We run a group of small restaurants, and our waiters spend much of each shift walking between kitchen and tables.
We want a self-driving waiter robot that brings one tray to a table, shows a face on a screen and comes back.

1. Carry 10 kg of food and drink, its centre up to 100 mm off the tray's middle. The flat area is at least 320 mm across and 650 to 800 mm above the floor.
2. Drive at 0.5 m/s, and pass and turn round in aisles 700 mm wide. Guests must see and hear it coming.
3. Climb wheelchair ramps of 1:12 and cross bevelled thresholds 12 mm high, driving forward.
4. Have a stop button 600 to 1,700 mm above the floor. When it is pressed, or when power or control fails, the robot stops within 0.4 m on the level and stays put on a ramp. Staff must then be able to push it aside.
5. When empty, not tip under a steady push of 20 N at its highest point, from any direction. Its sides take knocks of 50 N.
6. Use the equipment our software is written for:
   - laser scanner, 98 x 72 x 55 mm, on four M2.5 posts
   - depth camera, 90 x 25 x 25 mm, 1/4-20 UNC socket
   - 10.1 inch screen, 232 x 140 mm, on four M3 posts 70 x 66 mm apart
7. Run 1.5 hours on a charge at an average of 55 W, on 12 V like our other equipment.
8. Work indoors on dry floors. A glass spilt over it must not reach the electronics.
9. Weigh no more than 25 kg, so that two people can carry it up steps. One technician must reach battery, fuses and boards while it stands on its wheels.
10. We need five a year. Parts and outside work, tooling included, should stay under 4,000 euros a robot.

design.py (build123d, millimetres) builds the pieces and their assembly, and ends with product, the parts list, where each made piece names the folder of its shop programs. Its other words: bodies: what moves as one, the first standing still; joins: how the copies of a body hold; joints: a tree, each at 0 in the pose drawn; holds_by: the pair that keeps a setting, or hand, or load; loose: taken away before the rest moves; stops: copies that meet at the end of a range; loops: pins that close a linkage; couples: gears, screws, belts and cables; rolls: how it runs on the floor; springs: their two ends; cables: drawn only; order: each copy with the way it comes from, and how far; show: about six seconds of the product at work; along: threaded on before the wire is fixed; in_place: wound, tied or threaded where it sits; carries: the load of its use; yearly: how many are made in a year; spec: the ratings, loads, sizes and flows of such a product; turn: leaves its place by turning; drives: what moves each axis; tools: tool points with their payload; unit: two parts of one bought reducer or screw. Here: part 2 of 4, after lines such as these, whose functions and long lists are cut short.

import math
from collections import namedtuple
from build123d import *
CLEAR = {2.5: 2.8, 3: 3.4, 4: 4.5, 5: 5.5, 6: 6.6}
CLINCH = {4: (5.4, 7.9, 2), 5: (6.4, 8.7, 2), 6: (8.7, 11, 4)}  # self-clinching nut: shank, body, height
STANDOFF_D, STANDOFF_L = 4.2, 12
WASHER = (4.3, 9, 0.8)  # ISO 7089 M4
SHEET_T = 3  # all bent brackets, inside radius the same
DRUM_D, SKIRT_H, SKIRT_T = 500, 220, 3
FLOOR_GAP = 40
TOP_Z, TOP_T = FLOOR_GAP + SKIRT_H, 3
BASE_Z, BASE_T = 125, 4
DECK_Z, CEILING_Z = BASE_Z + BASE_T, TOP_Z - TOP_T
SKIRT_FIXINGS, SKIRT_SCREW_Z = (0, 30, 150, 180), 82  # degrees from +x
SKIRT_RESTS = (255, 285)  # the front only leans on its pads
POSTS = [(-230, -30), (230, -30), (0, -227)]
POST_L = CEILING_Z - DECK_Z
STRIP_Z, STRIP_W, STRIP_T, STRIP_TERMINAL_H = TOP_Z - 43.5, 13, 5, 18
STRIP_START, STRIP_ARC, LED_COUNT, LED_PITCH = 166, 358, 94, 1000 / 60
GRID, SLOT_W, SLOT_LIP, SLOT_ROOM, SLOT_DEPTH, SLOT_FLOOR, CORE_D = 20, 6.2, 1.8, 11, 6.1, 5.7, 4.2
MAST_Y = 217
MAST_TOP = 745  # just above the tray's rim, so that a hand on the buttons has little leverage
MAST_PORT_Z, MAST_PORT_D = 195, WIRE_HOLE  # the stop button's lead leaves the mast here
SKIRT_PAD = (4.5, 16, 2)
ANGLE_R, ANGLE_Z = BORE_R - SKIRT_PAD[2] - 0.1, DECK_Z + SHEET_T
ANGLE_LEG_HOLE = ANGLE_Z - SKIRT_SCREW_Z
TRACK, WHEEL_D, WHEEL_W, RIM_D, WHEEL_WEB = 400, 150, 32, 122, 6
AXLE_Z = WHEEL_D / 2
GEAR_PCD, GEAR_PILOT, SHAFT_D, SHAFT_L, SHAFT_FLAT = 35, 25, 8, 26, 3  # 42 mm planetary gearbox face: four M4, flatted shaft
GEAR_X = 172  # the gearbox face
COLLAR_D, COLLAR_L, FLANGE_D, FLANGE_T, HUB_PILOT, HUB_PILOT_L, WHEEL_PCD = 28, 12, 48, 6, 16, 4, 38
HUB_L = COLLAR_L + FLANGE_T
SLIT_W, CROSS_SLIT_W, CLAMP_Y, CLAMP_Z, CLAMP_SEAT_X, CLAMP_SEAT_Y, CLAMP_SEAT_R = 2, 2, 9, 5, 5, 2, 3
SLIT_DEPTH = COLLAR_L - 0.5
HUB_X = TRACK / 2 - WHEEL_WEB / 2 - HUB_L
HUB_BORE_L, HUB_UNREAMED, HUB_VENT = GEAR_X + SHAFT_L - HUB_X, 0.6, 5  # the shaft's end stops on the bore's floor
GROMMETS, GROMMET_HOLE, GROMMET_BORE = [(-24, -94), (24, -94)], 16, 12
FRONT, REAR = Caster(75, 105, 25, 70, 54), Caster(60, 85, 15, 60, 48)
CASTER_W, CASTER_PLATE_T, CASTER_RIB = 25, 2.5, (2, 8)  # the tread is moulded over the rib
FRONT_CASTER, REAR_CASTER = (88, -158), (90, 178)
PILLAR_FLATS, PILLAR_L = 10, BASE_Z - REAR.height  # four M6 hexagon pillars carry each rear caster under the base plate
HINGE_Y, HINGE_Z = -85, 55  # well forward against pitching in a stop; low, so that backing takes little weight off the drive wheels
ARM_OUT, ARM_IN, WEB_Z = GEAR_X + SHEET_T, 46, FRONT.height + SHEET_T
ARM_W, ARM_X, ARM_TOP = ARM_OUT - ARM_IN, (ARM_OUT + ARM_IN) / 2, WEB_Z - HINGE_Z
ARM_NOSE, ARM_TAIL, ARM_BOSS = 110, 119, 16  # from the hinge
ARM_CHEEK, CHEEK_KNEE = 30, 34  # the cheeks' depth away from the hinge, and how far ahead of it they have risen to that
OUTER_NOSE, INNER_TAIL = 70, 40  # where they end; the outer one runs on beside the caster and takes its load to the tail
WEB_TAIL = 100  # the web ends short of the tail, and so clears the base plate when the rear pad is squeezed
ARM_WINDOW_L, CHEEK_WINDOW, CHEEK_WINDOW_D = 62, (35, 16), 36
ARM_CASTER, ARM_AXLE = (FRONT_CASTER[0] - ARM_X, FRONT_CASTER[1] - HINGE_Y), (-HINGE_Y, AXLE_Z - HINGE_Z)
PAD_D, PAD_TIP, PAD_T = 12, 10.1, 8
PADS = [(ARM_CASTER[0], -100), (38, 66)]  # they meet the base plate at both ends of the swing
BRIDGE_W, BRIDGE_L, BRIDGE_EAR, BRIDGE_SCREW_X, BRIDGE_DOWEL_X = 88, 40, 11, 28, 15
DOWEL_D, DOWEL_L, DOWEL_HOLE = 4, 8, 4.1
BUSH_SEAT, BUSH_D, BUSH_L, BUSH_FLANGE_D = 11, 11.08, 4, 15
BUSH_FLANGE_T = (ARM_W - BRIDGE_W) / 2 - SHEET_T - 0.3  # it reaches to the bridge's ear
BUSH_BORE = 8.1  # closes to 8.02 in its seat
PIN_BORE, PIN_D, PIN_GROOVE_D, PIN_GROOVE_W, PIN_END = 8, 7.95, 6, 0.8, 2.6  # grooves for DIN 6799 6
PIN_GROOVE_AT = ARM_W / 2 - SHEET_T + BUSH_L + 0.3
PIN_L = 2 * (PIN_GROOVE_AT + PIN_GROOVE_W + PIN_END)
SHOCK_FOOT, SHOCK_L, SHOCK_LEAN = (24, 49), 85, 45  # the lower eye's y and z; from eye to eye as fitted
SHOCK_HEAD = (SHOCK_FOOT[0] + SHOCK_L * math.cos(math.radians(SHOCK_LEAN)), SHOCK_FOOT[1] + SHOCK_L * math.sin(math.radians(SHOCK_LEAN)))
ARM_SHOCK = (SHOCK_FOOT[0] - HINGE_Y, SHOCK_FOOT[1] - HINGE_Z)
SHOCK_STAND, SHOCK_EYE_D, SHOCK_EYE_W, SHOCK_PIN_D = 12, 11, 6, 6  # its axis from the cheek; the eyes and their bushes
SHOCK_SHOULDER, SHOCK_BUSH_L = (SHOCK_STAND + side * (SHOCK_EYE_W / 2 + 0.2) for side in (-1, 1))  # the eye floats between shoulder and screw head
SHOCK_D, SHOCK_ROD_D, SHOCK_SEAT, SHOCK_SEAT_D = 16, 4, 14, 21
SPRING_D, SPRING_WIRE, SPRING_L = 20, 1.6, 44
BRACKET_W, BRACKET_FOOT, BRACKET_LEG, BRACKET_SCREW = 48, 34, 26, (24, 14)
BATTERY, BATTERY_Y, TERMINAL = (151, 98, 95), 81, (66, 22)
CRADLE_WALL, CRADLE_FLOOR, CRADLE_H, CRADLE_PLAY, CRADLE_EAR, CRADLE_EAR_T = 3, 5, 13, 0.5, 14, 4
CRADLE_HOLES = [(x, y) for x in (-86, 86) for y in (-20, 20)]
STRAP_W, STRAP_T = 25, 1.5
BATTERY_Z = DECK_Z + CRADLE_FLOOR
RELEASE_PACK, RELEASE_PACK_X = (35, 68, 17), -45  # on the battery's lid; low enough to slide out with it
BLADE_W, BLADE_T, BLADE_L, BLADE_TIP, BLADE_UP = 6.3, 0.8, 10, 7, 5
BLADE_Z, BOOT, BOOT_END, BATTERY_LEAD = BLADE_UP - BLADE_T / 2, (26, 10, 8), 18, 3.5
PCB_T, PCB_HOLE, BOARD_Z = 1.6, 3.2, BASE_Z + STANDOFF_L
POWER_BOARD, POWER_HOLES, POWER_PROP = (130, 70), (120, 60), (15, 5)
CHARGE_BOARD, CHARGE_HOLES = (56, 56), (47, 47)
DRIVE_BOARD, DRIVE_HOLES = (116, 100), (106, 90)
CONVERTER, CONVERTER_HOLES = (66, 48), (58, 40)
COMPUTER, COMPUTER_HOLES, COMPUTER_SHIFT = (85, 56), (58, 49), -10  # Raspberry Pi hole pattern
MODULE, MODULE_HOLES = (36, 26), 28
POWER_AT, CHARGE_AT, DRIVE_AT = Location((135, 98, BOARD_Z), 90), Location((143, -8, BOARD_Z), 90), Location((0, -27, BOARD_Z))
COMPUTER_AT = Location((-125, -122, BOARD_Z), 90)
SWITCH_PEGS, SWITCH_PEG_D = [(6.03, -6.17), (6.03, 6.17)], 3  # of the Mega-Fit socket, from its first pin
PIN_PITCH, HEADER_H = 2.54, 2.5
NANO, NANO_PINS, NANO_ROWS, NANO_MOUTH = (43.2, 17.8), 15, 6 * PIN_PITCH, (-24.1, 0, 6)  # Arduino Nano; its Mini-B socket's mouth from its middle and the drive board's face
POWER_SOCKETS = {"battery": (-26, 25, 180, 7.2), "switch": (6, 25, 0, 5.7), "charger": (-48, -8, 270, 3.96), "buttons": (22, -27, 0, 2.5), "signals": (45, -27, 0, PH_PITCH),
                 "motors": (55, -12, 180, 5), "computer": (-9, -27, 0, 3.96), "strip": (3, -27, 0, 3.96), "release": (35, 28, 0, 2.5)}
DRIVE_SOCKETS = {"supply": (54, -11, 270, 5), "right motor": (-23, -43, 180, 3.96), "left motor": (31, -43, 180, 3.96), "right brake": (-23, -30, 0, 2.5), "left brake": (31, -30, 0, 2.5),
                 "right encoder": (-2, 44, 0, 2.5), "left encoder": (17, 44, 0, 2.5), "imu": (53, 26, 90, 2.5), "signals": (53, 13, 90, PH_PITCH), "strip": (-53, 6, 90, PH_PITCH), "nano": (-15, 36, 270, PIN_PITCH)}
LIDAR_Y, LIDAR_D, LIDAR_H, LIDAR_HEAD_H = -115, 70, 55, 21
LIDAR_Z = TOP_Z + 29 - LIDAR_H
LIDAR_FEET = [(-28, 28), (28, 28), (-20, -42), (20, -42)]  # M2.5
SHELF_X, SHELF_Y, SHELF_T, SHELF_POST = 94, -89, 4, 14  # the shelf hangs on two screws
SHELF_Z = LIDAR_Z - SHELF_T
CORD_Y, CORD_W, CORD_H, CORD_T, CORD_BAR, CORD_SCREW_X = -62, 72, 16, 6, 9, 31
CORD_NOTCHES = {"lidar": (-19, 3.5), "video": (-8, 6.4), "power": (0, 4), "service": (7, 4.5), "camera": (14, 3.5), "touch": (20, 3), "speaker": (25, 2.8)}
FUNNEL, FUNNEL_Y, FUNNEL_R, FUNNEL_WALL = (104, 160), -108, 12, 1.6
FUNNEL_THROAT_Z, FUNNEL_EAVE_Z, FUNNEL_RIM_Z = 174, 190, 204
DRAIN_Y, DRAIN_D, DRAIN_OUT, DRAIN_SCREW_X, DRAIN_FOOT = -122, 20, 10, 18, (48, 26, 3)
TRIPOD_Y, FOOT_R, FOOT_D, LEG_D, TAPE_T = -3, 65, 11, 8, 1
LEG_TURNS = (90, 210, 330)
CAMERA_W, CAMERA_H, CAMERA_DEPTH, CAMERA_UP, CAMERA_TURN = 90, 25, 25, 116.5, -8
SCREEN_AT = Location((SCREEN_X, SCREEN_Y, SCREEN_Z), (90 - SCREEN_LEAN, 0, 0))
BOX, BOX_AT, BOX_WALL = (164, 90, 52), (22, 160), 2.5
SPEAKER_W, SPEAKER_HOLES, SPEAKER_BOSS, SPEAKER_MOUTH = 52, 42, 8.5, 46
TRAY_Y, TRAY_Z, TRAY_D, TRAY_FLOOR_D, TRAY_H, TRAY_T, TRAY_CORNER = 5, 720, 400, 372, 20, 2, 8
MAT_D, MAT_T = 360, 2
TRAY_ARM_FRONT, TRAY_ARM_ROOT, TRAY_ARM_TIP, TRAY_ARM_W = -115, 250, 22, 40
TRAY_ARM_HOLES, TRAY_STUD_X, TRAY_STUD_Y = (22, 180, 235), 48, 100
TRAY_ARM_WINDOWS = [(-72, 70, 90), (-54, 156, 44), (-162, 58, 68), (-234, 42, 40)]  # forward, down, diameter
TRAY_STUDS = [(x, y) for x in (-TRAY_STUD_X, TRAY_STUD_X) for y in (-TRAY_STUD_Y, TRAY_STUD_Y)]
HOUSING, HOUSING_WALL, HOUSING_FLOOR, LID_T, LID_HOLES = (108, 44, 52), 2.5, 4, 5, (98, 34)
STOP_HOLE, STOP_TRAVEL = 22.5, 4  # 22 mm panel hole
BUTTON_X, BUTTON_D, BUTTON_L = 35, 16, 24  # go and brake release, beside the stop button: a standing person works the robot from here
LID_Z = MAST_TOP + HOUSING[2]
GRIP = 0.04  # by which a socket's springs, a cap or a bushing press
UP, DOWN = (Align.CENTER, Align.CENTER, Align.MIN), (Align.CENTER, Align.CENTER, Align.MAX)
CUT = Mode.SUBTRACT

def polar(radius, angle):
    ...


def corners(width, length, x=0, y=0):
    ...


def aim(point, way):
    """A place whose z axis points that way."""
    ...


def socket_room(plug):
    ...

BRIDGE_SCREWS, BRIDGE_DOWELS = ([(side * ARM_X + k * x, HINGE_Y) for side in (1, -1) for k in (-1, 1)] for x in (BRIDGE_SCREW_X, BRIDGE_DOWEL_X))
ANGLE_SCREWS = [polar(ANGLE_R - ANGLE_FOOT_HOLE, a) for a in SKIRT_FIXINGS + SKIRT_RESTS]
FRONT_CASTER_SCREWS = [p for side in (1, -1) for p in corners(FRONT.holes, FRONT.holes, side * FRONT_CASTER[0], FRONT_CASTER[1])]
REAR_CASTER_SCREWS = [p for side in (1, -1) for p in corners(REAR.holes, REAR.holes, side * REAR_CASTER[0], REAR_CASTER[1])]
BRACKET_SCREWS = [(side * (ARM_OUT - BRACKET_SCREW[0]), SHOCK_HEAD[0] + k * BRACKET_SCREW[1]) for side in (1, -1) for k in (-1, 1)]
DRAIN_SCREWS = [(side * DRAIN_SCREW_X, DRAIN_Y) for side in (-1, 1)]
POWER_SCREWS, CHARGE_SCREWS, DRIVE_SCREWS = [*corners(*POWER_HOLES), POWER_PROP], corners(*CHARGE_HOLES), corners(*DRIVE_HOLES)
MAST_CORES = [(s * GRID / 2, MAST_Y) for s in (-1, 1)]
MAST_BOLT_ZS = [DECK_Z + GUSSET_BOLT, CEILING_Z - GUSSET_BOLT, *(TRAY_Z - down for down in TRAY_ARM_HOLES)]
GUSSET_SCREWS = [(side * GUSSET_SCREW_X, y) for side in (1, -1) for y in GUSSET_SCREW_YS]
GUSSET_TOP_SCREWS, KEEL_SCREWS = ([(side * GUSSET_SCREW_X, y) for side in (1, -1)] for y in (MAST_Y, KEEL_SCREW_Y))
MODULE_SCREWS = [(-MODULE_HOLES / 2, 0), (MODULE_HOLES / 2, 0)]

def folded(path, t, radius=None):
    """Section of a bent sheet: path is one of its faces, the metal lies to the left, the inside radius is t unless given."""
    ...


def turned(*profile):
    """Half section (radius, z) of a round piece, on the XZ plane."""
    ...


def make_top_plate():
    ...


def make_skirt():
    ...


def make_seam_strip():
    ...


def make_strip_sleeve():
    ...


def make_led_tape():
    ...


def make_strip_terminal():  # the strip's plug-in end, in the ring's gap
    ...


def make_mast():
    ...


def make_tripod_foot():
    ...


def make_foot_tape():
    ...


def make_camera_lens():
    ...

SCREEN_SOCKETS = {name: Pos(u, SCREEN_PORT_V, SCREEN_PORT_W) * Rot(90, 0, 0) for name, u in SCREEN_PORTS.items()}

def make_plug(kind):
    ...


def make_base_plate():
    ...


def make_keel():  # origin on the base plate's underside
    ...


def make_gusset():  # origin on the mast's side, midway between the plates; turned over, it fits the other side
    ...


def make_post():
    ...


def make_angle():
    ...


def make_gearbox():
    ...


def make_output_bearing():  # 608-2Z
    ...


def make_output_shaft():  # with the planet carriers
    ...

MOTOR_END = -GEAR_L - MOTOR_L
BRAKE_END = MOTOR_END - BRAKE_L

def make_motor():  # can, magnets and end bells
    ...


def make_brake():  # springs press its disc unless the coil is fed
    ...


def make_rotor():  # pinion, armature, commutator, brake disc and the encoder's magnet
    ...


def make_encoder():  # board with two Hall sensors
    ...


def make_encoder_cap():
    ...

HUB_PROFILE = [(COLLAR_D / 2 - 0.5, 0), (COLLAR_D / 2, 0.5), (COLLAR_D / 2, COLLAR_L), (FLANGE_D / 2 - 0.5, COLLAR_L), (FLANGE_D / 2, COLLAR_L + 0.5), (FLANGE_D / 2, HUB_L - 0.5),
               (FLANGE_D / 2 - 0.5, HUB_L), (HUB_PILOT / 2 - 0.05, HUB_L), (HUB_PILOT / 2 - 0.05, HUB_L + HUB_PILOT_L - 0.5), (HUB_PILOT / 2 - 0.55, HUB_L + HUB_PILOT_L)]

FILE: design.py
def make_hub():
    end, bore = HUB_L + HUB_PILOT_L, SHAFT_D / 2
    with BuildPart() as hub:
        revolve(turned(*HUB_PROFILE, (HUB_VENT / 2, end), (HUB_VENT / 2, HUB_BORE_L), (bore - 0.1, HUB_BORE_L), (bore - 0.1, HUB_BORE_L - HUB_UNREAMED),
                       (bore, HUB_BORE_L - HUB_UNREAMED), (bore, 0.4), (bore + 0.4, 0)), Axis.Z)
        Box(SLIT_W, COLLAR_D, SLIT_DEPTH - CROSS_SLIT_W, align=(Align.CENTER, Align.MIN, Align.MIN), mode=CUT)
        with Locations((0, 0, SLIT_DEPTH)):
            Box(2 * COLLAR_D, COLLAR_D, CROSS_SLIT_W, align=(Align.CENTER, Align.MIN, Align.MAX), mode=CUT)
        with BuildSketch():
            with Locations((CLAMP_SEAT_X, CLAMP_SEAT_Y)):
                RectangleRounded(COLLAR_D, COLLAR_D, CLAMP_SEAT_R, align=Align.MIN)  # seat for the clamp screw's head
        extrude(amount=SLIT_DEPTH, mode=CUT)
        with Locations(aim((CLAMP_SEAT_X, CLAMP_Y, CLAMP_Z), (1, 0, 0))):
            Hole(CLEAR[4] / 2, CLAMP_SEAT_X)
            Hole(4 / 2, COLLAR_D)  # M4
        with Locations(aim((0, -COLLAR_D / 2, CLAMP_Z), (0, -1, 0))):
            Hole(4 / 2, COLLAR_D / 2)  # M4 set screw on the shaft's flat
        with Locations((0, 0, HUB_L)):
            with PolarLocations(WHEEL_PCD / 2, 4, 45):
                Hole(4 / 2, FLANGE_T)  # M4
    return hub.part


def make_wheel_core():
    rim, half, web = RIM_D / 2, WHEEL_W / 2 - 2, WHEEL_WEB / 2
    with BuildPart() as core:
        revolve(turned((HUB_PILOT / 2, -web), (rim - 7, -web), (rim - 4, -half), (rim, -half), (rim, half), (rim - 4, half), (rim - 7, web), (HUB_PILOT / 2, web)), Axis.Z)
        with Locations((0, 0, web)):
            with PolarLocations(WHEEL_PCD / 2, 4, 45):
                Hole(CLEAR[4] / 2, WHEEL_WEB)
            with PolarLocations(40, 8, 22.5):
                Hole(10, WHEEL_WEB)
    return core.part


def make_tyre():
    with BuildPart() as tyre:
        with BuildSketch(Plane.XZ) as section:
            with Locations(((RIM_D + WHEEL_D) / 4, 0)):
                Rectangle((WHEEL_D - RIM_D) / 2, WHEEL_W)
            fillet(section.vertices().group_by(Axis.X)[-1], 8)
            with Locations((WHEEL_D / 2, -4), (WHEEL_D / 2, 4)):
                Rectangle(4, 2, mode=CUT)
        revolve(axis=Axis.Z)
    return tyre.part


# ---------------------------------------------------------------- swivel caster: one bought unit, origin on its mounting face
def caster_axle(size):
    return size.trail, size.d / 2 - size.height

def make_caster_plate(size):
    with BuildPart() as plate:
        with BuildSketch():
            RectangleRounded(size.plate, size.plate, 7)
            with GridLocations(size.holes, size.holes, 2, 2):
                Circle(CLEAR[6] / 2, mode=CUT)
        extrude(amount=-CASTER_PLATE_T)
        revolve(turned((0, -1), (26, -1), (26, -6), (23, -9), (6, -9), (6, -17), (16, -17), (14, -20), (0, -20)), Axis.Z)  # ball race and king pin
    return plate.part


def make_caster_fork(size):
    cheek, axle = CASTER_W / 2 + 2, caster_axle(size)
    with BuildPart() as fork:
        for side in (-1, 1):
            with BuildSketch(Plane.YZ.offset(side * cheek)):
                Polygon((-18, -12), (-14, -28), (size.trail - 8, axle[1] - 6), (size.trail + 10, axle[1]), (28, -30), (18, -12), align=None)
                with Locations(axle):
                    Circle(10.5)
            extrude(amount=side * 2.5)
        with Locations((0, 0, -17)):
            Cylinder(17, 4, align=DOWN, mode=CUT)
        revolve(turned((6.05, -9.05), (24, -9.05), (26, -11), (26, -16.95), (6.05, -16.95)), Axis.Z)
        with Locations(aim((0, *axle), (1, 0, 0))):
            Cylinder(4, 2 * cheek + 1)
        for side in (-1, 1):
            with BuildSketch(aim((side * (cheek + 2.5), *axle), (side, 0, 0))):
                RegularPolygon(6.5, 6, major_radius=False)
            extrude(amount=4)
    return fork.part


def make_caster_core(size):
    rim, half = size.d / 2 - 8, CASTER_W / 2
    with BuildPart() as core:
        revolve(turned((4.04, -half - 1.8), (9, -half - 1.8), (11, -3), (rim - 5, -3), (rim - 3, -half), (rim, -half), (rim, -CASTER_RIB[1] / 2), (rim + CASTER_RIB[0], -CASTER_RIB[1] / 2),
                       (rim + CASTER_RIB[0], CASTER_RIB[1] / 2), (rim, CASTER_RIB[1] / 2), (rim, half), (rim - 3, half), (rim - 5, 3), (11, 3), (9, half + 1.8), (4.04, half + 1.8)), Axis.Z)
    return core.part


def make_caster_tread(size):
    with BuildPart() as tread:
        with BuildSketch(Plane.XZ) as section:
            with Locations((size.d / 2 - 4, 0)):
                Rectangle(8, CASTER_W)
            fillet(section.vertices().group_by(Axis.X)[-1], 7)
            with Locations((size.d / 2 - 8 + CASTER_RIB[0] / 2, 0)):
                Rectangle(*CASTER_RIB, mode=CUT)
        revolve(axis=Axis.Z)
    return tread.part


# ---------------------------------------------------------------- rocking arms: origin on the hinge, in the arm's middle
def make_left_caster_arm():
    half, flat, low, cheek = ARM_W / 2, ARM_W / 2 - 4 * SHEET_T, -ARM_BOSS, ARM_TOP - ARM_CHEEK
    with BuildPart() as arm:
        extrude(Plane.XZ.offset(-WEB_TAIL) * folded([(half, low), (half, ARM_TOP), (-half, ARM_TOP), (-half, low)], SHEET_T), ARM_NOSE + WEB_TAIL, dir=(0, -1, 0))
        with BuildSketch(Plane.XY.offset(ARM_TOP)) as plan:
            Polygon((-half, -ARM_NOSE), (ARM_CASTER[0] + FRONT.plate / 2 + 5, -ARM_NOSE), (flat, -OUTER_NOSE), (half, -OUTER_NOSE), (half, WEB_TAIL), (flat - PAD_D, WEB_TAIL),
                    (0, ARM_WINDOW_L / 2 + ARM_BOSS), (-flat, INNER_TAIL), (-half, INNER_TAIL), align=None)
            fillet([v for v in plan.vertices() if abs(v.X) < half - 1], 5)
            RectangleRounded(BRIDGE_W + 4, ARM_WINDOW_L, 3, mode=CUT)  # the bridge's ears pass here, and stay clear with either pad squeezed
        extrude(amount=low - ARM_TOP, mode=Mode.INTERSECT)
        with BuildSketch(Plane.YZ.offset(half)):
            Polygon((WEB_TAIL, low), (ARM_TAIL, low), (ARM_TAIL, cheek), (WEB_TAIL, ARM_TOP - 4 * SHEET_T), align=None)  # lug for the shock absorber
        extrude(amount=-SHEET_T)
        with BuildSketch(Plane.YZ):
            Polygon((-ARM_NOSE, cheek), (-ARM_NOSE, low), (-ARM_BOSS, low), (-CHEEK_KNEE, cheek), align=None)  # clear of the caster's swing
        extrude(amount=half, both=True, mode=CUT)
        with BuildSketch(Plane.YZ):
            Polygon((ARM_BOSS, low), (INNER_TAIL, low), (INNER_TAIL, cheek), align=None)
        extrude(amount=-half, mode=CUT)
        fillet([e for e in arm.edges().filter_by(Axis.X) if e.center().Z < cheek + 1], 6)
        with BuildSketch(Plane.YZ.offset(half)):
            with Locations(ARM_AXLE):
                Circle((GEAR_PILOT + 0.3) / 2)
                with PolarLocations(GEAR_PCD / 2, 4, 45):
                    Circle(CLEAR[4] / 2)
            with Locations(CHEEK_WINDOW):
                Circle(CHEEK_WINDOW_D / 2)
            with Locations(ARM_SHOCK):
                Circle(CLINCH[4][0] / 2)
        extrude(amount=-SHEET_T, mode=CUT)
        with Locations(aim((half, 0, 0), (1, 0, 0))):
            Hole(BUSH_SEAT / 2, ARM_W)
        with Locations(*[(x, y, ARM_TOP) for x, y in corners(FRONT.holes, FRONT.holes, *ARM_CASTER)]):
            Hole(CLINCH[6][0] / 2, SHEET_T)
    return arm.part


def make_right_caster_arm():
    with BuildPart() as arm:
        add(mirror(make_left_caster_arm(), Plane.YZ, mode=Mode.PRIVATE))
    return arm.part


def make_arm_bridge():
    half, top = BRIDGE_W / 2, BASE_Z - HINGE_Z
    with BuildPart() as bridge:
        extrude(Plane.XZ * folded([(half, -BRIDGE_EAR), (half, top), (-half, top), (-half, -BRIDGE_EAR)], SHEET_T), BRIDGE_L / 2, both=True)
        with BuildSketch(Plane.YZ) as ear:
            side = [(BRIDGE_EAR, -BRIDGE_EAR), (BRIDGE_L / 2, top - 4 * SHEET_T), (BRIDGE_L / 2, top)]
            Polygon(*side, *[(-y, z) for y, z in reversed(side)], align=None)
            fillet(ear.vertices().group_by(Axis.Y)[0], BRIDGE_EAR - 2)
        extrude(amount=half, both=True, mode=Mode.INTERSECT)
        with Locations(aim((half, 0, 0), (1, 0, 0))):
            Hole(PIN_BORE / 2, BRIDGE_W)
        for x, d in ((BRIDGE_SCREW_X, CLINCH[5][0]), (BRIDGE_DOWEL_X, DOWEL_D)):
            with Locations((-x, 0, top), (x, 0, top)):
                Hole(d / 2, SHEET_T)
    return bridge.part


def make_hinge_pin():
    with BuildPart() as pin:
        Cylinder(PIN_D / 2, PIN_L)
        chamfer(pin.edges().filter_by(GeomType.CIRCLE), 0.5)
        for side in (-1, 1):
            with BuildSketch(Plane.XY.offset(side * PIN_GROOVE_AT)):
                Circle(PIN_D)
                Circle(PIN_GROOVE_D / 2, mode=CUT)
            extrude(amount=side * PIN_GROOVE_W, mode=CUT)
    return pin.part


BUSH_PROFILE = [(BUSH_D / 2 - 0.5, BUSH_L), (BUSH_D / 2, BUSH_L - 0.5), (BUSH_D / 2, 0), (BUSH_FLANGE_D / 2, 0), (BUSH_FLANGE_D / 2, -BUSH_FLANGE_T)]


def make_bush():
    with BuildPart() as bush:
        revolve(turned(*BUSH_PROFILE, (BUSH_BORE / 2, -BUSH_FLANGE_T), (BUSH_BORE / 2, BUSH_L - 0.3), (BUSH_BORE / 2 + 0.3, BUSH_L)), Axis.Z)
    return bush.part


def make_bump_pad():
    with BuildPart() as pad:
        Cone(PAD_TIP / 2, PAD_D / 2, PAD_T, align=DOWN)
    return pad.part


def make_shock_bracket():  # origin on the base plate's underside, over the leg's outer face
    with BuildPart() as bracket:
        extrude(Plane.XZ * folded([(0, -BRACKET_LEG), (0, 0), (-BRACKET_FOOT, 0)], SHEET_T), BRACKET_W / 2, both=True)
        fillet(bracket.edges().filter_by(Axis.X).group_by(Axis.Z)[0] + bracket.edges().filter_by(Axis.Z).group_by(Axis.X)[0], 5)
        with Locations(*[(-BRACKET_SCREW[0], k * BRACKET_SCREW[1], 0) for k in (-1, 1)]):
            Hole(CLINCH[5][0] / 2, SHEET_T)
        with Locations(aim((0, 0, SHOCK_HEAD[1] - BASE_Z), (1, 0, 0))):
            Hole(CLINCH[4][0] / 2, SHEET_T)
    return bracket.part


# ---------------------------------------------------------------- shock absorber: one bought unit, origin in the lower eye, z toward the upper one
def make_shock_rod():  # with the spring's lower seat
    seat, rod = SHOCK_SEAT_D / 2, SHOCK_ROD_D / 2
    with BuildPart() as piston:
        revolve(turned((0, 0), (2.8, 0), (2.8, SHOCK_SEAT - 4), (seat, SHOCK_SEAT - 1.5), (seat, SHOCK_SEAT), (SHOCK_D / 2, SHOCK_SEAT), (SHOCK_D / 2, SHOCK_SEAT + 2),
                       (rod, SHOCK_SEAT + 2), (rod, SHOCK_L - 33), (0, SHOCK_L - 33)), Axis.Z)
        with Locations(aim((0, 0, 0), (1, 0, 0))):
            Cylinder(SHOCK_EYE_D / 2, SHOCK_EYE_W)
            Cylinder(SHOCK_PIN_D / 2 + 0.03, SHOCK_EYE_W, mode=CUT)
    return piston.part


def make_shock_body():  # with the collar that sets the spring
    radius, seat, collar, low, bore = SHOCK_D / 2, SHOCK_SEAT_D / 2, SHOCK_SEAT + SPRING_L, SHOCK_L - 50, SHOCK_ROD_D / 2 + 0.03
    with BuildPart() as body:
        revolve(turned((bore, low), (5, low), (radius, low + 4), (radius, collar), (seat, collar), (seat, collar + 4), (radius, collar + 4), (radius, SHOCK_L - 16), (radius + 1, SHOCK_L - 16),
                       (radius + 1, SHOCK_L - 9), (2.8, SHOCK_L - 7), (2.8, SHOCK_L), (0, SHOCK_L), (0, SHOCK_L - 18), (bore, SHOCK_L - 18)), Axis.Z)
        with Locations(aim((0, 0, SHOCK_L), (1, 0, 0))):
            Cylinder(SHOCK_EYE_D / 2, SHOCK_EYE_W)
            Cylinder(SHOCK_PIN_D / 2 + 0.03, SHOCK_EYE_W, mode=CUT)
    return body.part


def make_shock_bush():  # the screw clamps it and leaves the eye free; origin on the cheek
    with BuildPart() as bush:
        revolve(turned((2.1, 0), (5, 0), (5, SHOCK_SHOULDER), (SHOCK_PIN_D / 2, SHOCK_SHOULDER), (SHOCK_PIN_D / 2, SHOCK_BUSH_L), (2.1, SHOCK_BUSH_L)), Axis.Z)
    return bush.part


# ---------------------------------------------------------------- battery and boards
def make_battery():  # 12 V 12 Ah with 6.3 mm blades
    length, width, height = BATTERY
    with BuildPart() as battery:
        with BuildSketch():
            RectangleRounded(length, width, 3)
        extrude(amount=height)
        with BuildSketch(Plane.XY.offset(height - 14)):
            Rectangle(length + 1, width + 1)
            RectangleRounded(length - 1, width - 1, 2.5, mode=CUT)  # seam of the lid
        extrude(amount=1, mode=CUT)
        for side in (-1, 1):
            with Locations((TERMINAL[0] - 4, side * TERMINAL[1], height)):
                Box(4, BLADE_W, BLADE_UP, align=UP)
            with Locations((TERMINAL[0] + BLADE_TIP - BLADE_L / 2, side * TERMINAL[1], height + BLADE_Z)):
                Box(BLADE_L, BLADE_W, BLADE_T)
    return battery.part


def make_boot():  # receptacle whose hood covers the whole terminal; origin on the battery's lid
    length, width, height = BOOT
    with BuildPart() as boot:
        with Locations((BOOT_END - length / 2, 0, 0.2)):
            Box(length, width, height - 0.2, align=UP)
        fillet(boot.edges().filter_by(Axis.X).group_by(Axis.Z)[-1], 2)
        with Locations((-5, 0, 0)):
            Box(6.4, BLADE_W + 0.6, BLADE_UP + 0.3, align=UP, mode=CUT)
        with Locations((BLADE_TIP + 0.5 - BLADE_L / 2, 0, BLADE_Z)):
            Box(BLADE_L, BLADE_W, BLADE_T - GRIP, mode=CUT)
        with Locations(aim((BLADE_TIP, 0, BLADE_Z), (1, 0, 0))):
            Cylinder(BATTERY_LEAD / 2, length, align=UP, mode=CUT)
    return boot.part


def make_release_pack():  # four cells side by side in a shrunk sleeve; origin on the battery's lid
    with BuildPart() as pack:
        Box(*RELEASE_PACK, align=UP)
        fillet(pack.edges().filter_by(Axis.X), 4)
    return pack.part


def make_cradle():
    length, width = BATTERY[0] + 2 * CRADLE_PLAY, BATTERY[1] + 2 * CRADLE_PLAY
    with BuildPart() as cradle:
        with BuildSketch():
            RectangleRounded(length + 2 * CRADLE_WALL, width + 2 * CRADLE_WALL, 5)
        extrude(amount=CRADLE_H)
        with BuildSketch():
            RectangleRounded(2 * CRADLE_HOLES[-1][0] + CRADLE_EAR, 2 * CRADLE_HOLES[-1][1] + CRADLE_EAR, 6)
            with Locations(*CRADLE_HOLES):
                Circle(CLEAR[4] / 2, mode=CUT)
        extrude(amount=CRADLE_EAR_T)
        with BuildSketch(Plane.XY.offset(CRADLE_FLOOR)):
            RectangleRounded(length, width, 2)
        extrude(amount=CRADLE_H, mode=CUT)
        chamfer(cradle.faces().sort_by(Axis.Z)[-1].inner_wires()[0].edges(), 1)
        with BuildSketch():
            with Locations(*[(0, side * (BATTERY[1] / 2 + 5)) for side in (-1, 1)]):
                Rectangle(STRAP_W + 2, 10)  # for the strap
            with GridLocations(70, 0, 2, 1):
                RectangleRounded(48, 62, 8)
        extrude(amount=CRADLE_H, mode=CUT)
    return cradle.part


def make_strap():
    height = BATTERY_Z + BATTERY[2] - BASE_Z + SHEET_T
    with BuildPart() as strap:
        with BuildSketch(Plane.YZ):
            with Locations((0, height / 2)):
                RectangleRounded(BATTERY[1] + 2 * STRAP_T, height + 2 * STRAP_T, STRAP_T)
                Rectangle(BATTERY[1], height, mode=CUT)
        extrude(amount=STRAP_W / 2, both=True)
    return strap.part


def bare_board(size, holes, hole=PCB_HOLE):
    with BuildSketch() as outline:
        RectangleRounded(*size, 3)
        with Locations(*holes):
            Circle(hole / 2, mode=CUT)
    return outline.sketch


def make_power_board():
    with BuildPart() as board:
        extrude(bare_board(POWER_BOARD, POWER_SCREWS), PCB_T)
        x, y, *_ = POWER_SOCKETS["switch"]
        with Locations(*[(x + u, y + v, PCB_T) for u, v in SWITCH_PEGS]):
            Hole(SWITCH_PEG_D / 2, PCB_T)
    return board.part


def make_charge_board():
    with BuildPart() as board:
        extrude(bare_board(CHARGE_BOARD, CHARGE_SCREWS), PCB_T)
    return board.part


def make_drive_board():
    with BuildPart() as board:
        extrude(bare_board(DRIVE_BOARD, DRIVE_SCREWS), PCB_T)
    return board.part


NANO_PORT = Pos(NANO_MOUTH) * Rot(0, -90, 90)


def make_microcontroller():
    with BuildPart() as module:
        with GridLocations(0, NANO_ROWS, 1, 2):
            Box(NANO_PINS * PIN_PITCH, PIN_PITCH, HEADER_H, align=UP)
        with Locations((0, 0, HEADER_H)):
            Box(*NANO, PCB_T, align=UP)
            Box(7, 7, PCB_T + 1, align=UP, rotation=(0, 0, 45))
        with Locations(NANO_PORT):
            Box(7.7, 4, 9.2, align=DOWN)
            Box(*socket_room("Mini-B"), align=DOWN, mode=CUT)
    return module.part


def make_converter():  # the input is at +x
    with BuildPart() as converter:
        extrude(bare_board(CONVERTER, corners(*CONVERTER_HOLES)), PCB_T)
        with Locations((0, 0, PCB_T)):
            with GridLocations(CONVERTER[0] - 8, 0, 2, 1):
                Box(8, 10, 10, align=UP)  # terminals
            with GridLocations(36, 12, 2, 2):
                Cylinder(5, 14, align=UP)  # capacitors
            Cylinder(9, 10, align=UP)  # choke
            with GridLocations(0, 37, 1, 2):
                Box(26, 8, 3, align=UP)
                with GridLocations(4.9, 0, 6, 1):
                    Box(1.5, 8, 18, align=UP)  # heat sinks
    return converter.part


# The computer's sockets: place of the mouth, and the plug that fits
COMPUTER_PORTS = {
    **{name: (Pos(COMPUTER[0] / 2 + 2.5, y, PCB_T + z) * Rot(90, 90, 0), "USB-A") for name, y, z in (("camera", -1, 12.5), ("drive", -1, 4), ("touch", -19, 12.5), ("service", -19, 4))},
    **{name: (Pos(x, -COMPUTER[1] / 2 - 1, PCB_T + z) * Rot(90, 0, 0), plug) for name, x, z, plug in (("power", -31.3, 1.8, "USB-C"), ("video", -16.5, 1.8, "micro HDMI"), ("audio", 11.5, 3, "jack"))}}


def make_computer():
    with BuildPart() as computer:
        extrude(bare_board(COMPUTER, corners(*COMPUTER_HOLES, COMPUTER_SHIFT), CLEAR[2.5]), PCB_T)
        for x, y, size in ((36.3, -1, (17.4, 14, 16)), (36.3, -19, (17.4, 14, 16)), (34.3, 17.7, (21.4, 16, 13.5)), (-10, 24.5, (51, 5, 8.5)),
                           (-31.3, -25.2, (9.4, 7.6, 3.6)), (-16.5, -25.2, (7.4, 7.6, 3.6)), (-3, -25.2, (7.4, 7.6, 3.6)), (11.5, -22, (7, 14, 6)), (-10, 2, (28, 22, 4))):
            with Locations((x, y, PCB_T)):
                Box(*size, align=UP)
        with Locations((-10, 2, PCB_T)):
            with GridLocations(4.4, 0, 7, 1):
                Box(1.6, 22, 14, align=UP)  # heat sink
        for mouth, plug in COMPUTER_PORTS.values():
            w, h, deep = socket_room(plug)
            with Locations(mouth):
                if plug == "jack":
                    Cylinder(h / 2, deep, align=DOWN, mode=CUT)
                else:
                    Box(w, h, deep, align=DOWN, mode=CUT)
    return computer.part


def make_module(chip):  # amplifier or inertial sensor, with a socket at each long edge
    with BuildPart() as module:
        extrude(bare_board(MODULE, MODULE_SCREWS), PCB_T)
        with Locations((0, 0, PCB_T)):
            Box(*chip, align=UP)
            with GridLocations(0, MODULE[1] - 7, 1, 2):
                Box(16, 5, 7, align=UP)
    return module.part


def make_speaker():  # origin on its front face
    with BuildPart() as speaker:
        with BuildSketch():
            RectangleRounded(SPEAKER_W, SPEAKER_W, 5)
            with GridLocations(SPEAKER_HOLES, SPEAKER_HOLES, 2, 2):
                Circle(CLEAR[3] / 2, mode=CUT)
        extrude(amount=-2)
        revolve(turned((0, -1), (24, -1), (24, -3), (14, -13), (17, -13), (17, -22), (0, -22)), Axis.Z)
        revolve(turned((0, 0), (22, 0), (7, -8), (0, -6)), Axis.Z, mode=CUT)
        with Locations((20, -4, -7), (20, 4, -7)):
            Box(10, 3, 1)  # tags
    return speaker.part


def make_grommet():
    hole, bore = GROMMET_HOLE / 2, GROMMET_BORE / 2
    with BuildPart() as grommet:
        revolve(turned((bore, -2), (hole, -2), (hole + 1, 0), (hole, 0), (hole, BASE_T), (hole + 2.5, BASE_T), (hole + 2, BASE_T + 2), (bore, BASE_T + 2)), Axis.Z)
    return grommet.part


def make_lead_bushing():
    hole = (MAST_PORT_D + GRIP) / 2
    with BuildPart() as bushing:
        revolve(turned((2.2, -TOP_T), (hole - 0.3, -TOP_T), (hole, 0.6 - TOP_T), (hole, 0), (hole + 1.5, 0), (hole + 1.5, 1.2), (2.2, 1.2)), Axis.Z)
    return bushing.part


def make_lidar_shelf():
    """Origin under the lidar's axis."""
    y, high, edge = SHELF_Y - LIDAR_Y, CEILING_Z - SHELF_Z, SHELF_POST / 2 + 1
    with BuildPart() as shelf:
        with BuildSketch() as floor:
            Polygon((SHELF_X + edge, y + edge), (-SHELF_X - edge, y + edge), (-SHELF_X - edge, y - 12), (-34, -66), (34, -66), (SHELF_X + edge, y - 12), align=None)
            fillet(floor.vertices(), edge)
        extrude(amount=SHELF_T + 12)
        with BuildSketch(Plane.XY.offset(SHELF_T)):
            offset(floor.sketch, -3, mode=Mode.ADD)
            with Locations((0, y + edge)):
                Rectangle(66, 10)  # the lidar's lead leaves here
        extrude(amount=12, mode=CUT)
        with Locations((0, CORD_Y - LIDAR_Y)):  # the cord grip's bar
            Box(CORD_W, CORD_Y - SHELF_Y, SHELF_T, align=(Align.CENTER, Align.MAX, Align.MIN))
            Box(CORD_W, CORD_BAR, CORD_H, align=(Align.CENTER, Align.MAX, Align.MIN))
            for x, d in CORD_NOTCHES.values():
                with Locations((x, 0)):
                    Cylinder(d / 2, CORD_H, align=UP, mode=CUT)
            with Locations(*[aim((side * CORD_SCREW_X, 0, CORD_H / 2), (0, 1, 0)) for side in (-1, 1)]):
                Hole(2.3 / 2, CORD_BAR)
        with Locations((-SHELF_X, y), (SHELF_X, y)):
            Cylinder(SHELF_POST / 2, high, align=UP)
        with Locations((-SHELF_X, y, high), (SHELF_X, y, high)):
            Hole(5 / 2, 10)  # M4 heat-set inserts
        with Locations(*[(x, y, SHELF_T) for x, y in LIDAR_FEET]):
            Hole(CLEAR[2.5] / 2, SHELF_T)
    return shelf.part


def make_cord_grip():
    with BuildPart() as grip:
        with BuildSketch():
            Rectangle(CORD_W, CORD_T, align=(Align.CENTER, Align.MIN))
            for x, d in CORD_NOTCHES.values():
                with Locations((x, 0)):
                    Circle(d / 2, mode=CUT)
        extrude(amount=CORD_H)
        with Locations(*[aim((side * CORD_SCREW_X, CORD_T, CORD_H / 2), (0, 1, 0)) for side in (-1, 1)]):
            Hole(CLEAR[3] / 2, CORD_T)
    return grip.part


def make_funnel():  # origin on the deck, in the drain's axis
    throat, eave, rim = (z - DECK_Z for z in (FUNNEL_THROAT_Z, FUNNEL_EAVE_Z, FUNNEL_RIM_Z))
    pipe, end, neck = DRAIN_D / 2, -BASE_T - DRAIN_OUT, 2 * FUNNEL_R + 2
    with BuildPart() as funnel:
        for inset, lift, mode in ((0, 0, Mode.ADD), (FUNNEL_WALL, FUNNEL_WALL, CUT)):  # the outside, then the hollow
            for z, y, size in ((throat + lift, 0, (neck, neck)), (eave + lift, FUNNEL_Y - DRAIN_Y, FUNNEL), (rim, FUNNEL_Y - DRAIN_Y, FUNNEL)):
                with BuildSketch(Plane.XY.offset(z)):
                    with Locations((0, y)):
                        RectangleRounded(size[0] - 2 * inset, size[1] - 2 * inset, FUNNEL_R - inset)
            loft(ruled=True, mode=mode)
        revolve(turned((0, end), (pipe - 0.5, end), (pipe, end + 0.5), (pipe, throat - 2), (pipe + 2, throat), (0, throat)), Axis.Z)
        with BuildSketch():
            RectangleRounded(*DRAIN_FOOT[:2], 6)
        extrude(amount=DRAIN_FOOT[2])
        with BuildSketch():
            SlotCenterToCenter(2 * DRAIN_SCREW_X, 8)
        extrude(amount=12)
        with Locations((0, 0, throat + FUNNEL_WALL)):
            Hole(pipe - FUNNEL_WALL, rim)
        with Locations(*[aim((x, 0, 0), (0, 0, -1)) for x, _ in DRAIN_SCREWS]):
            Hole(2.3 / 2, 10)
    return funnel.part


# ---------------------------------------------------------------- tray, stop button and rear switches
TRAY_INSIDE = [(TRAY_D / 2 - TRAY_T, TRAY_H - TRAY_T), (TRAY_FLOOR_D / 2, 0), (0, 0)]


def make_tray():  # origin on its inner floor
    with BuildPart() as tray:
        revolve(Plane.XZ * folded(TRAY_INSIDE, TRAY_T, TRAY_CORNER), Axis.Z)
        with Locations(*TRAY_STUDS):
            Hole(4 / 2, TRAY_T)  # flush M4 studs
    return tray.part


def make_mat():
    with BuildPart() as mat:
        Cylinder(MAT_D / 2, MAT_T, align=UP)
    return mat.part


def make_left_tray_arm():  # origin on the mast's side, under the tray
    back, front = GRID / 2, TRAY_ARM_FRONT - MAST_Y
    with BuildPart() as arm:
        extrude(Plane.XZ.offset(-back) * folded([(TRAY_ARM_W, 0), (0, 0), (0, -TRAY_ARM_ROOT)], SHEET_T), back - front, dir=(0, -1, 0))
        with BuildSketch(Plane.YZ) as outline:
            Polygon((back, 0), (front, 0), (front, -TRAY_ARM_TIP), (-GRID, -TRAY_ARM_ROOT), (back, -TRAY_ARM_ROOT), align=None)
            fillet(outline.vertices().sort_by(Axis.Y)[:3], 6)
        extrude(amount=TRAY_ARM_W, mode=Mode.INTERSECT)
        fillet(arm.edges().filter_by(Axis.Z).group_by(Axis.X)[-1], 8)
        with Locations(*[aim((SHEET_T, 0, -down), (1, 0, 0)) for down in TRAY_ARM_HOLES]):
            Hole(CLEAR[5] / 2, SHEET_T)
        for y, down, d in TRAY_ARM_WINDOWS:
            with Locations(aim((SHEET_T, y, -down), (1, 0, 0))):
                Hole(d / 2, SHEET_T)
        with Locations(*[(TRAY_STUD_X - GRID, TRAY_Y - MAST_Y + side * TRAY_STUD_Y, 0) for side in (-1, 1)]):
            Hole(CLEAR[4] / 2, SHEET_T)
    return arm.part


def make_right_tray_arm():
    with BuildPart() as arm:
        add(mirror(make_left_tray_arm(), Plane.YZ, mode=Mode.PRIVATE))
    return arm.part

def make_stop_housing():
    width, depth, height = HOUSING
    with BuildPart() as housing:
        with BuildSketch():
            RectangleRounded(width, depth, 5)
        extrude(amount=height)
        chamfer(housing.edges().group_by(Axis.Z)[0], 0.5)
        with BuildSketch(Plane.XY.offset(HOUSING_FLOOR)):
            Rectangle(width - 2 * HOUSING_WALL, depth - 2 * HOUSING_WALL)
            with GridLocations(*LID_HOLES, 2, 2):
                RectangleRounded(8, 8, 2, mode=CUT)
        extrude(amount=height, mode=CUT)
        with Locations(*[(x, y, height) for x, y in corners(*LID_HOLES)]):
            Hole(2.3 / 2, 9)
        with Locations(*[(x, 0, HOUSING_FLOOR) for x, _ in MAST_CORES]):
            Hole(CLEAR[5] / 2, HOUSING_FLOOR)
        with Locations((0, 0, HOUSING_FLOOR)):
            Hole(MAST_PORT_D / 2, HOUSING_FLOOR)
    return housing.part


def make_stop_lid():
    with BuildPart() as lid:
        with BuildSketch():
            RectangleRounded(*HOUSING[:2], 5)
            Circle(STOP_HOLE / 2, mode=CUT)
            with GridLocations(2 * BUTTON_X, 0, 2, 1):
                Circle(BUTTON_D / 2 + 0.2, mode=CUT)
            with GridLocations(*LID_HOLES, 2, 2):
                Circle(CLEAR[3] / 2, mode=CUT)
        extrude(amount=LID_T)
        chamfer(lid.faces().sort_by(Axis.Z)[-1].outer_wire().edges(), 0.8)
    return lid.part


def make_stop_button():  # origin on the panel
    with BuildPart() as button:
        revolve(turned((0, -28), (10, -28), (10, -14), (11, -14), (11, 0), (15, 0), (15, 6), (13, 8), (7.05, 8), (7.05, -10), (0, -10)), Axis.Z)
        with Locations((-4, 0, -28), (4, 0, -28)):
            Box(1, 4.8, 6, align=DOWN)
    return button.part


def make_stop_cap():
    with BuildPart() as cap:
        revolve(turned((0, STOP_TRAVEL - 10), (7, STOP_TRAVEL - 10), (7, 8 + STOP_TRAVEL), (20, 8 + STOP_TRAVEL), (20, 23), (0, 23)), Axis.Z)
        fillet(cap.edges().group_by(Axis.Z)[-1], 6)
    return cap.part


def make_push_button():  # origin on the panel
    radius = BUTTON_D / 2
    with BuildPart() as button:
        revolve(turned((0, 5 - BUTTON_L), (radius - 1, 5 - BUTTON_L), (radius - 1, -12), (radius, -12), (radius, 0), (radius + 1.5, 0), (radius + 1, 2), (6, 2), (6, 3.5), (0, 4)), Axis.Z)
        with Locations((0, -3, 5 - BUTTON_L), (0, 3, 5 - BUTTON_L)):
            Box(2.8, 0.8, 5, align=DOWN)
    return button.part


def make_main_switch():  # origin on the panel
    with BuildPart() as switch:
        revolve(turned((0, -18), (9, -18), (9, -12), (10, -12), (10, 0), (11.5, 0), (11, 2), (0, 2)), Axis.Z)
        with BuildSketch(Plane.XZ):
            Polygon((-7, 2), (7, 2), (7, 6), (0, 3.6), (-7, 2.6), align=None)
        extrude(amount=5, both=True)
        with Locations((-4, 0, -18), (4, 0, -18)):
            Box(0.8, 6.3, 8, align=DOWN)
    return switch.part


def make_jack():
    with BuildPart() as jack:
        revolve(turned((0, -13), (3.25, -13), (3.25, -8), (4, -8), (4, 0), (5, 0), (5, 2), (2.85, 2), (2.85, -7), (1, -7), (1, 1), (0, 1)), Axis.Z)
    return jack.part


def make_jack_cap():
    stem = 2.85 + GRIP / 2
    with BuildPart() as cap:
        revolve(turned((1.5, -3), (stem - 0.4, -3), (stem, -2), (stem, 2), (6.5, 2), (6.5, 3.5), (5.5, 4.5), (0, 4.5), (0, 2), (1.5, 2)), Axis.Z)
    return cap.part


# ---------------------------------------------------------------- standard parts
HEADS = {"ISO4762": {4: (7, 4, 3), 5: (8.5, 5, 4), 6: (10, 6, 5)}, "ISO7380": {4: (7.6, 2.2, 2.5), 5: (9.5, 2.75, 3), 6: (10.5, 3.3, 4)},
         "ISO7045": {2.5: (5, 2.1, 2.6), 3: (5.6, 2.4, 3), 4: (8, 3.1, 4.4), 5: (9.5, 3.7, 5)}, "TAPPING": {2.9: (5.5, 2.4, 3)}}  # across, high, drive


def make_screw(standard, d, length):
    across, high, drive = HEADS[standard][d]
    with BuildPart() as screw:
        Cylinder(across / 2, high, align=UP)
        fillet(screw.edges().group_by(Axis.Z)[-1], high * {"ISO4762": 0.1, "ISO7380": 0.8}.get(standard, 0.55))
        Cylinder(d / 2, length, align=DOWN)
        chamfer(screw.edges().group_by(Axis.Z)[0], 0.12 * d)
        with BuildSketch(Plane.XY.offset(high)):
            if standard in ("ISO4762", "ISO7380"):
                RegularPolygon(drive / 2, 6, major_radius=False)
            else:
                Rectangle(drive, d / 5)
                Rectangle(d / 5, drive)
        extrude(amount=-0.55 * high, mode=CUT)
    return screw.part


def make_dowel(d, length):
    with BuildPart() as dowel:
        Cylinder(d / 2, length, align=UP)
        chamfer(dowel.edges().filter_by(GeomType.CIRCLE), 0.1 * d)
    return dowel.part


def make_set_screw(d, length):
    with BuildPart() as screw:
        Cylinder(d / 2, length, align=DOWN)
        chamfer(screw.edges().group_by(Axis.Z)[0], 0.12 * d)
        with BuildSketch():
            RegularPolygon(d / 4, 6, major_radius=False)
        extrude(amount=-d, mode=CUT)
    return screw.part


def make_nut(d, flats, high):
    with BuildPart() as nut:
        with BuildSketch():
            RegularPolygon(flats / 2, 6, major_radius=False)
            Circle(d / 2, mode=CUT)
        extrude(amount=high)
    return nut.part


def make_clinch_nut(d):
    shank, body, high = CLINCH[d]
    with BuildPart() as nut:
        revolve(turned((d / 2, -0.9), (shank / 2, -0.9), (shank / 2, 0), (body / 2, 0), (body / 2, high), (d / 2, high)), Axis.Z)
    return nut.part


def make_sleeve(bore, d, length, align):
    """Standoffs, washers, heat-set inserts and the shock absorbers' springs."""
    with BuildPart() as sleeve:
        Cylinder(d / 2, length, align=align)
        Cylinder(bore / 2, length, align=align, mode=CUT)
    return sleeve.part


def make_stud(d, length):
    with BuildPart() as stud:
        Cylinder(d / 2, length, align=UP)
        chamfer(stud.edges().group_by(Axis.Z)[-1], 0.12 * d)
    return stud.part


def make_e_clip():
    with BuildPart() as clip:
        with BuildSketch():
            Circle(6)
            Circle(PIN_GROOVE_D / 2, mode=CUT)
            Polygon((0, -2.6), (3, -2.6), (7, -3), (7, 3), (3, 2.6), (0, 2.6), align=None, mode=CUT)
        extrude(amount=0.7)
    return clip.part


# ---------------------------------------------------------------- places
OVER = Rot(180, 0, 0)
DRIVES = [Rot(0, 0, turn) * Location(Plane((GEAR_X, 0, AXLE_Z), x_dir=(0, 1, 0), z_dir=(1, 0, 0))) for turn in (0, 180)]  # left (+x), right
HUBS = [drive * Pos(0, 0, HUB_X - GEAR_X) for drive in DRIVES]
WHEELS = [drive * Pos(0, 0, TRACK / 2 - GEAR_X) for drive in DRIVES]
WHEEL_FIXINGS = [wheel * Pos(*polar(WHEEL_PCD / 2, 45 + 90 * k), WHEEL_WEB / 2) for wheel in WHEELS for k in range(4)]
CASTERS = [Pos(side * x, y, size.height) for (x, y), size in ((FRONT_CASTER, FRONT), (REAR_CASTER, REAR)) for side in (1, -1)]
CASTER_WHEELS = [caster * aim((0, *caster_axle(size)), (1, 0, 0)) for caster, size in zip(CASTERS, (FRONT, FRONT, REAR, REAR))]
SHOCKS = [Pos(side * (GEAR_X - SHOCK_STAND), *SHOCK_FOOT) * Rot(SHOCK_LEAN - 90, 0, 0) for side in (1, -1)]
SHOCK_SEATS = [aim((side * GEAR_X, *eye), (-side, 0, 0)) for side in (1, -1) for eye in (SHOCK_FOOT, SHOCK_HEAD)]
BRACKETS = [Pos(side * ARM_OUT, SHOCK_HEAD[0], BASE_Z) * Rot(0, 0, turn) for side, turn in ((1, 0), (-1, 180))]
HINGES = [Pos(side * ARM_X, HINGE_Y, HINGE_Z) for side in (1, -1)]
ANGLES = [Rot(0, 0, a) * Location(Plane((ANGLE_R, 0, ANGLE_Z), x_dir=(-1, 0, 0), z_dir=(0, 0, -1))) for a in SKIRT_FIXINGS + SKIRT_RESTS]
SKIRT_SCREWS = [aim((*polar(DRUM_D / 2, a), SKIRT_SCREW_Z), (*polar(1, a), 0)) for a in SKIRT_FIXINGS]
GUSSETS = [Pos(0, MAST_Y, DECK_Z + POST_L / 2) * Rot(0, turn, 0) * Pos(GRID, 0, 0) for turn in (0, 180)]
BOOTS = [Pos(TERMINAL[0], BATTERY_Y + side * TERMINAL[1], BATTERY_Z + BATTERY[2]) for side in (1, -1)]
RELEASE_PACK_AT = Pos(RELEASE_PACK_X, BATTERY_Y, BATTERY_Z + BATTERY[2])
LIDAR, TRIPOD, STRIP = Pos(0, LIDAR_Y, LIDAR_Z), Pos(0, TRIPOD_Y, TOP_Z), Pos(0, 0, STRIP_Z) * Rot(0, 0, STRIP_START)
CAMERA = TRIPOD * Pos(0, 0, CAMERA_UP) * Rot(0, 0, CAMERA_TURN)
FEET = [TRIPOD * Rot(0, 0, a) * Pos(FOOT_R, 0, 0) for a in LEG_TURNS]
SPEAKER = Pos(*BOX_AT, TOP_Z + BOX[2] - BOX_WALL - SPEAKER_BOSS)
TRAY, STOP = Pos(0, TRAY_Y, TRAY_Z + TRAY_T), Pos(0, MAST_Y, LID_Z + LID_T)
BUTTONS = [STOP * Pos(side * BUTTON_X, 0, 0) for side in (1, -1)]  # go, brake release
NANO_AT = DRIVE_AT * Pos(*DRIVE_SOCKETS["nano"][:2], PCB_T) * Pos((1 - NANO_PINS) * PIN_PITCH / 2, -NANO_ROWS / 2)
PORTS = {name: COMPUTER_AT * mouth for name, (mouth, _) in COMPUTER_PORTS.items()}
SCREEN_PLUGS = {name: SCREEN_AT * mouth for name, mouth in SCREEN_SOCKETS.items()}
INLINE, SERVICE = aim((-66, -16, 302), (10, 38, 17)), aim((4, -37, 314), (-20, -3, -10)) * Rot(0, 0, 100)
SPEAKER_JOINT = Pos(65, 38, TOP_Z + 7) * Rot(0, 0, -15) * Rot(-90, 0, 0)


def flat(points, z, turn=Location()):
    return [Pos(x, y, z) * turn for x, y in points]


if __name__ == "__main__":
    post, angle, gusset, bracket, hub, bridge, pin, bush = make_post(), make_angle(), make_gusset(), make_shock_bracket(), make_hub(), make_arm_bridge(), make_hinge_pin(), make_bush()
    gearbox, bearing, shaft, motor, rotor, encoder, cap = make_gearbox(), make_output_bearing(), make_output_shaft(), make_motor(), make_rotor(), make_encoder(), make_encoder_cap()
    core, tyre, brake, button, button_nut = make_wheel_core(), make_tyre(), make_brake(), make_push_button(), make_nut(BUTTON_D, 19, 3)
    plate, fork, caster_core, tread = make_caster_plate(FRONT), make_caster_fork(FRONT), make_caster_core(FRONT), make_caster_tread(FRONT)
    rear_plate, rear_fork, rear_core, rear_tread = make_caster_plate(REAR), make_caster_fork(REAR), make_caster_core(REAR), make_caster_tread(REAR)
    pillar = make_nut(6, PILLAR_FLATS, PILLAR_L)
    shock_body, shock_rod, shock_bush, spring = make_shock_body(), make_shock_rod(), make_shock_bush(), make_sleeve(SPRING_D - 2 * SPRING_WIRE, SPRING_D, SPRING_L, UP)
    converter, grommet, foot, tape, lens, clip = make_converter(), make_grommet(), make_tripod_foot(), make_foot_tape(), make_camera_lens(), make_e_clip()
    bushing, pad, boot, dowel, skirt_pad, mast_nut = make_lead_bushing(), make_bump_pad(), make_boot(), make_dowel(DOWEL_D, DOWEL_L), make_sleeve(*SKIRT_PAD, UP), make_nut(5, 8, 6.2)
    clinch4, clinch5, clinch6, stud, tray_nut = make_clinch_nut(4), make_clinch_nut(5), make_clinch_nut(6), make_stud(4, 12), make_nut(4, 7, 5)
    standoff3, standoff2 = make_sleeve(3, STANDOFF_D, STANDOFF_L, UP), make_sleeve(2.5, STANDOFF_D, STANDOFF_L, UP)
    insert3, insert4, washer, set_screw = make_sleeve(3, 4, 5, DOWN), make_sleeve(4, 5, 8, DOWN), make_sleeve(*WASHER, UP), make_set_screw(4, 10)
    cap4x16, cap5x10, cap5x12, cap5x16, cap5x20, cap5x55, cap6x10 = (make_screw("ISO4762", *size) for size in ((4, 16), (5, 10), (5, 12), (5, 16), (5, 20), (5, 55), (6, 10)))
    button4x10, button4x12, button4x20, button5x30, button6x12 = (make_screw("ISO7380", *size) for size in ((4, 10), (4, 12), (4, 20), (5, 30), (6, 12)))
    pan2x6, pan2x10, pan3x6, pan3x8, pan4x10, pan5x10, pan5x16 = (make_screw("ISO7045", *size) for size in ((2.5, 6), (2.5, 10), (3, 6), (3, 8), (4, 10), (5, 10), (5, 16)))
    tapping_short, tapping_long, usb_a, usb_c = make_screw("TAPPING", 2.9, 9.5), make_screw("TAPPING", 2.9, 13), make_plug("USB-A"), make_plug("USB-C")
    assembly = Compound(children=[
        Pos(0, 0, BASE_Z) * make_base_plate(),  # Base plate-1
        Pos(0, 0, CEILING_Z) * make_top_plate(),  # Top plate-1
        Pos(0, 0, FLOOR_GAP) * make_skirt(),  # Skirt-1
        Pos(0, 0, FLOOR_GAP) * make_seam_strip(),  # Seam strip-1
        STRIP * make_strip_sleeve(),  # Light strip sleeve-1
        STRIP * make_led_tape(),  # LED tape-1
        STRIP * make_strip_terminal(),  # Strip terminal-1
        *[at * post for at in flat(POSTS, DECK_Z)],  # Post
        Pos(0, MAST_Y, DECK_Z) * make_mast(),  # Mast-1
        *[at * gusset for at in GUSSETS],  # Mast gusset
        Pos(0, 0, BASE_Z) * make_keel(),  # Keel-1
        *[at * angle for at in ANGLES],  # Angle
        *[at * aim((SHEET_T, 0, ANGLE_LEG_HOLE), (1, 0, 0)) * clinch4 for at in ANGLES[:len(SKIRT_FIXINGS)]],  # Angle nut
        *[at * aim((0, 0, ANGLE_LEG_HOLE), (-1, 0, 0)) * skirt_pad for at in ANGLES],  # Skirt pad
        *[at * clinch5 for at in flat(ANGLE_SCREWS, BASE_Z, OVER) + flat(KEEL_SCREWS, DECK_Z)],  # Base nut
        *[at * cap5x10 for at in flat(ANGLE_SCREWS, ANGLE_Z) + flat(KEEL_SCREWS, BASE_Z - SHEET_T, OVER) + flat(BRIDGE_SCREWS + BRACKET_SCREWS, DECK_Z)],  # Base screw
        *[at * cap5x16 for at in flat(POSTS, BASE_Z, OVER) + flat(MAST_CORES, MAST_TOP + HOUSING_FLOOR)],  # End screw
        *[at * cap5x20 for at in flat(MAST_CORES, BASE_Z - SHEET_T, OVER)],  # Mast foot screw
        *[at * pan5x16 for at in flat(POSTS, TOP_Z)],  # Top screw
        *[at * washer for at in SKIRT_SCREWS],  # Skirt washer
        *[at * Pos(0, 0, WASHER[2]) * button4x12 for at in SKIRT_SCREWS],  # Skirt screw
        *[at * clinch5 for at in flat(GUSSET_SCREWS, DECK_Z + SHEET_T) + flat(GUSSET_TOP_SCREWS, CEILING_Z - SHEET_T, OVER)],  # Gusset nut
        *[at * cap5x12 for at in flat(GUSSET_SCREWS, BASE_Z - SHEET_T, OVER)],  # Gusset screw
        *[at * pan5x10 for at in flat(GUSSET_TOP_SCREWS, TOP_Z)],  # Gusset top screw
        *[aim((-GRID - SHEET_T, MAST_Y, z), (-1, 0, 0)) * cap5x55 for z in MAST_BOLT_ZS],  # Mast bolt
        *[aim((GRID + SHEET_T, MAST_Y, z), (1, 0, 0)) * mast_nut for z in MAST_BOLT_ZS],  # Mast nut
        *[at * gearbox for at in DRIVES],  # Gearbox
        *[at * Pos(0, 0, z) * bearing for at in DRIVES for z in (-7, -16)],  # Output bearing
        *[at * shaft for at in DRIVES],  # Output shaft
        *[at * motor for at in DRIVES],  # Motor
        *[at * rotor for at in DRIVES],  # Rotor
        *[at * Pos(0, 0, MOTOR_END) * brake for at in DRIVES],  # Brake
        *[at * Pos(0, 0, BRAKE_END) * encoder for at in DRIVES],  # Encoder
        *[at * Pos(0, 0, BRAKE_END) * cap for at in DRIVES],  # Encoder cap
        *[at * Pos(*polar(GEAR_PCD / 2, 45 + 90 * k), SHEET_T) * button4x10 for at in DRIVES for k in range(4)],  # Gearbox screw
        *[at * hub for at in HUBS],  # Hub
        *[at * aim((CLAMP_SEAT_X, CLAMP_Y, CLAMP_Z), (1, 0, 0)) * cap4x16 for at in HUBS],  # Clamp screw
        *[at * aim((0, -SHAFT_FLAT - 10, CLAMP_Z), (0, -1, 0)) * set_screw for at in HUBS],  # Set screw
        *[at * core for at in WHEELS],  # Wheel core
        *[at * tyre for at in WHEELS],  # Tyre
        *[at * washer for at in WHEEL_FIXINGS],  # Wheel washer
        *[at * Pos(0, 0, WASHER[2]) * button4x12 for at in WHEEL_FIXINGS],  # Wheel screw
        *[at * plate for at in CASTERS[:2]],  # Caster plate
        *[at * fork for at in CASTERS[:2]],  # Caster fork
        *[at * caster_core for at in CASTER_WHEELS[:2]],  # Caster wheel
        *[at * tread for at in CASTER_WHEELS[:2]],  # Caster tread
        *[at * rear_plate for at in CASTERS[2:]],  # Rear caster plate
        *[at * rear_fork for at in CASTERS[2:]],  # Rear caster fork
        *[at * rear_core for at in CASTER_WHEELS[2:]],  # Rear caster wheel
        *[at * rear_tread for at in CASTER_WHEELS[2:]],  # Rear caster tread
        *[at * pillar for at in flat(REAR_CASTER_SCREWS, REAR.height)],  # Caster pillar
        *[at * button6x12 for at in flat(REAR_CASTER_SCREWS, DECK_Z)],  # Pillar screw
        *[at * clinch6 for at in flat(FRONT_CASTER_SCREWS, WEB_Z)],  # Caster nut
        *[at * cap6x10 for at in flat(FRONT_CASTER_SCREWS, FRONT.height - CASTER_PLATE_T, OVER) + flat(REAR_CASTER_SCREWS, REAR.height - CASTER_PLATE_T, OVER)],  # Caster screw
        HINGES[0] * make_left_caster_arm(),  # Left caster arm-1
        HINGES[1] * make_right_caster_arm(),  # Right caster arm-1
        *[at * bridge for at in HINGES],  # Arm bridge
        *[at * clinch5 for at in flat(BRIDGE_SCREWS, BASE_Z - SHEET_T, OVER)],  # Bridge nut
        *[at * dowel for at in flat(BRIDGE_DOWELS, BASE_Z - SHEET_T - 0.5)],  # Bridge dowel
        *[at * Rot(0, 90, 0) * pin for at in HINGES],  # Hinge pin
        *[at * aim((side * (ARM_W / 2 - SHEET_T), 0, 0), (side, 0, 0)) * bush for at in HINGES for side in (1, -1)],  # Bush
        *[at * Location(Plane((side * (PIN_GROOVE_AT + 0.05), 0, 0), x_dir=(0, 0, -1), z_dir=(side, 0, 0))) * clip for at in HINGES for side in (1, -1)],  # Pin clip
        *[at * Pos(side * x, y, ARM_TOP) * OVER * pad for at, side in zip(HINGES, (1, -1)) for x, y in PADS],  # Bump pad
        *[at * bracket for at in BRACKETS],  # Shock bracket
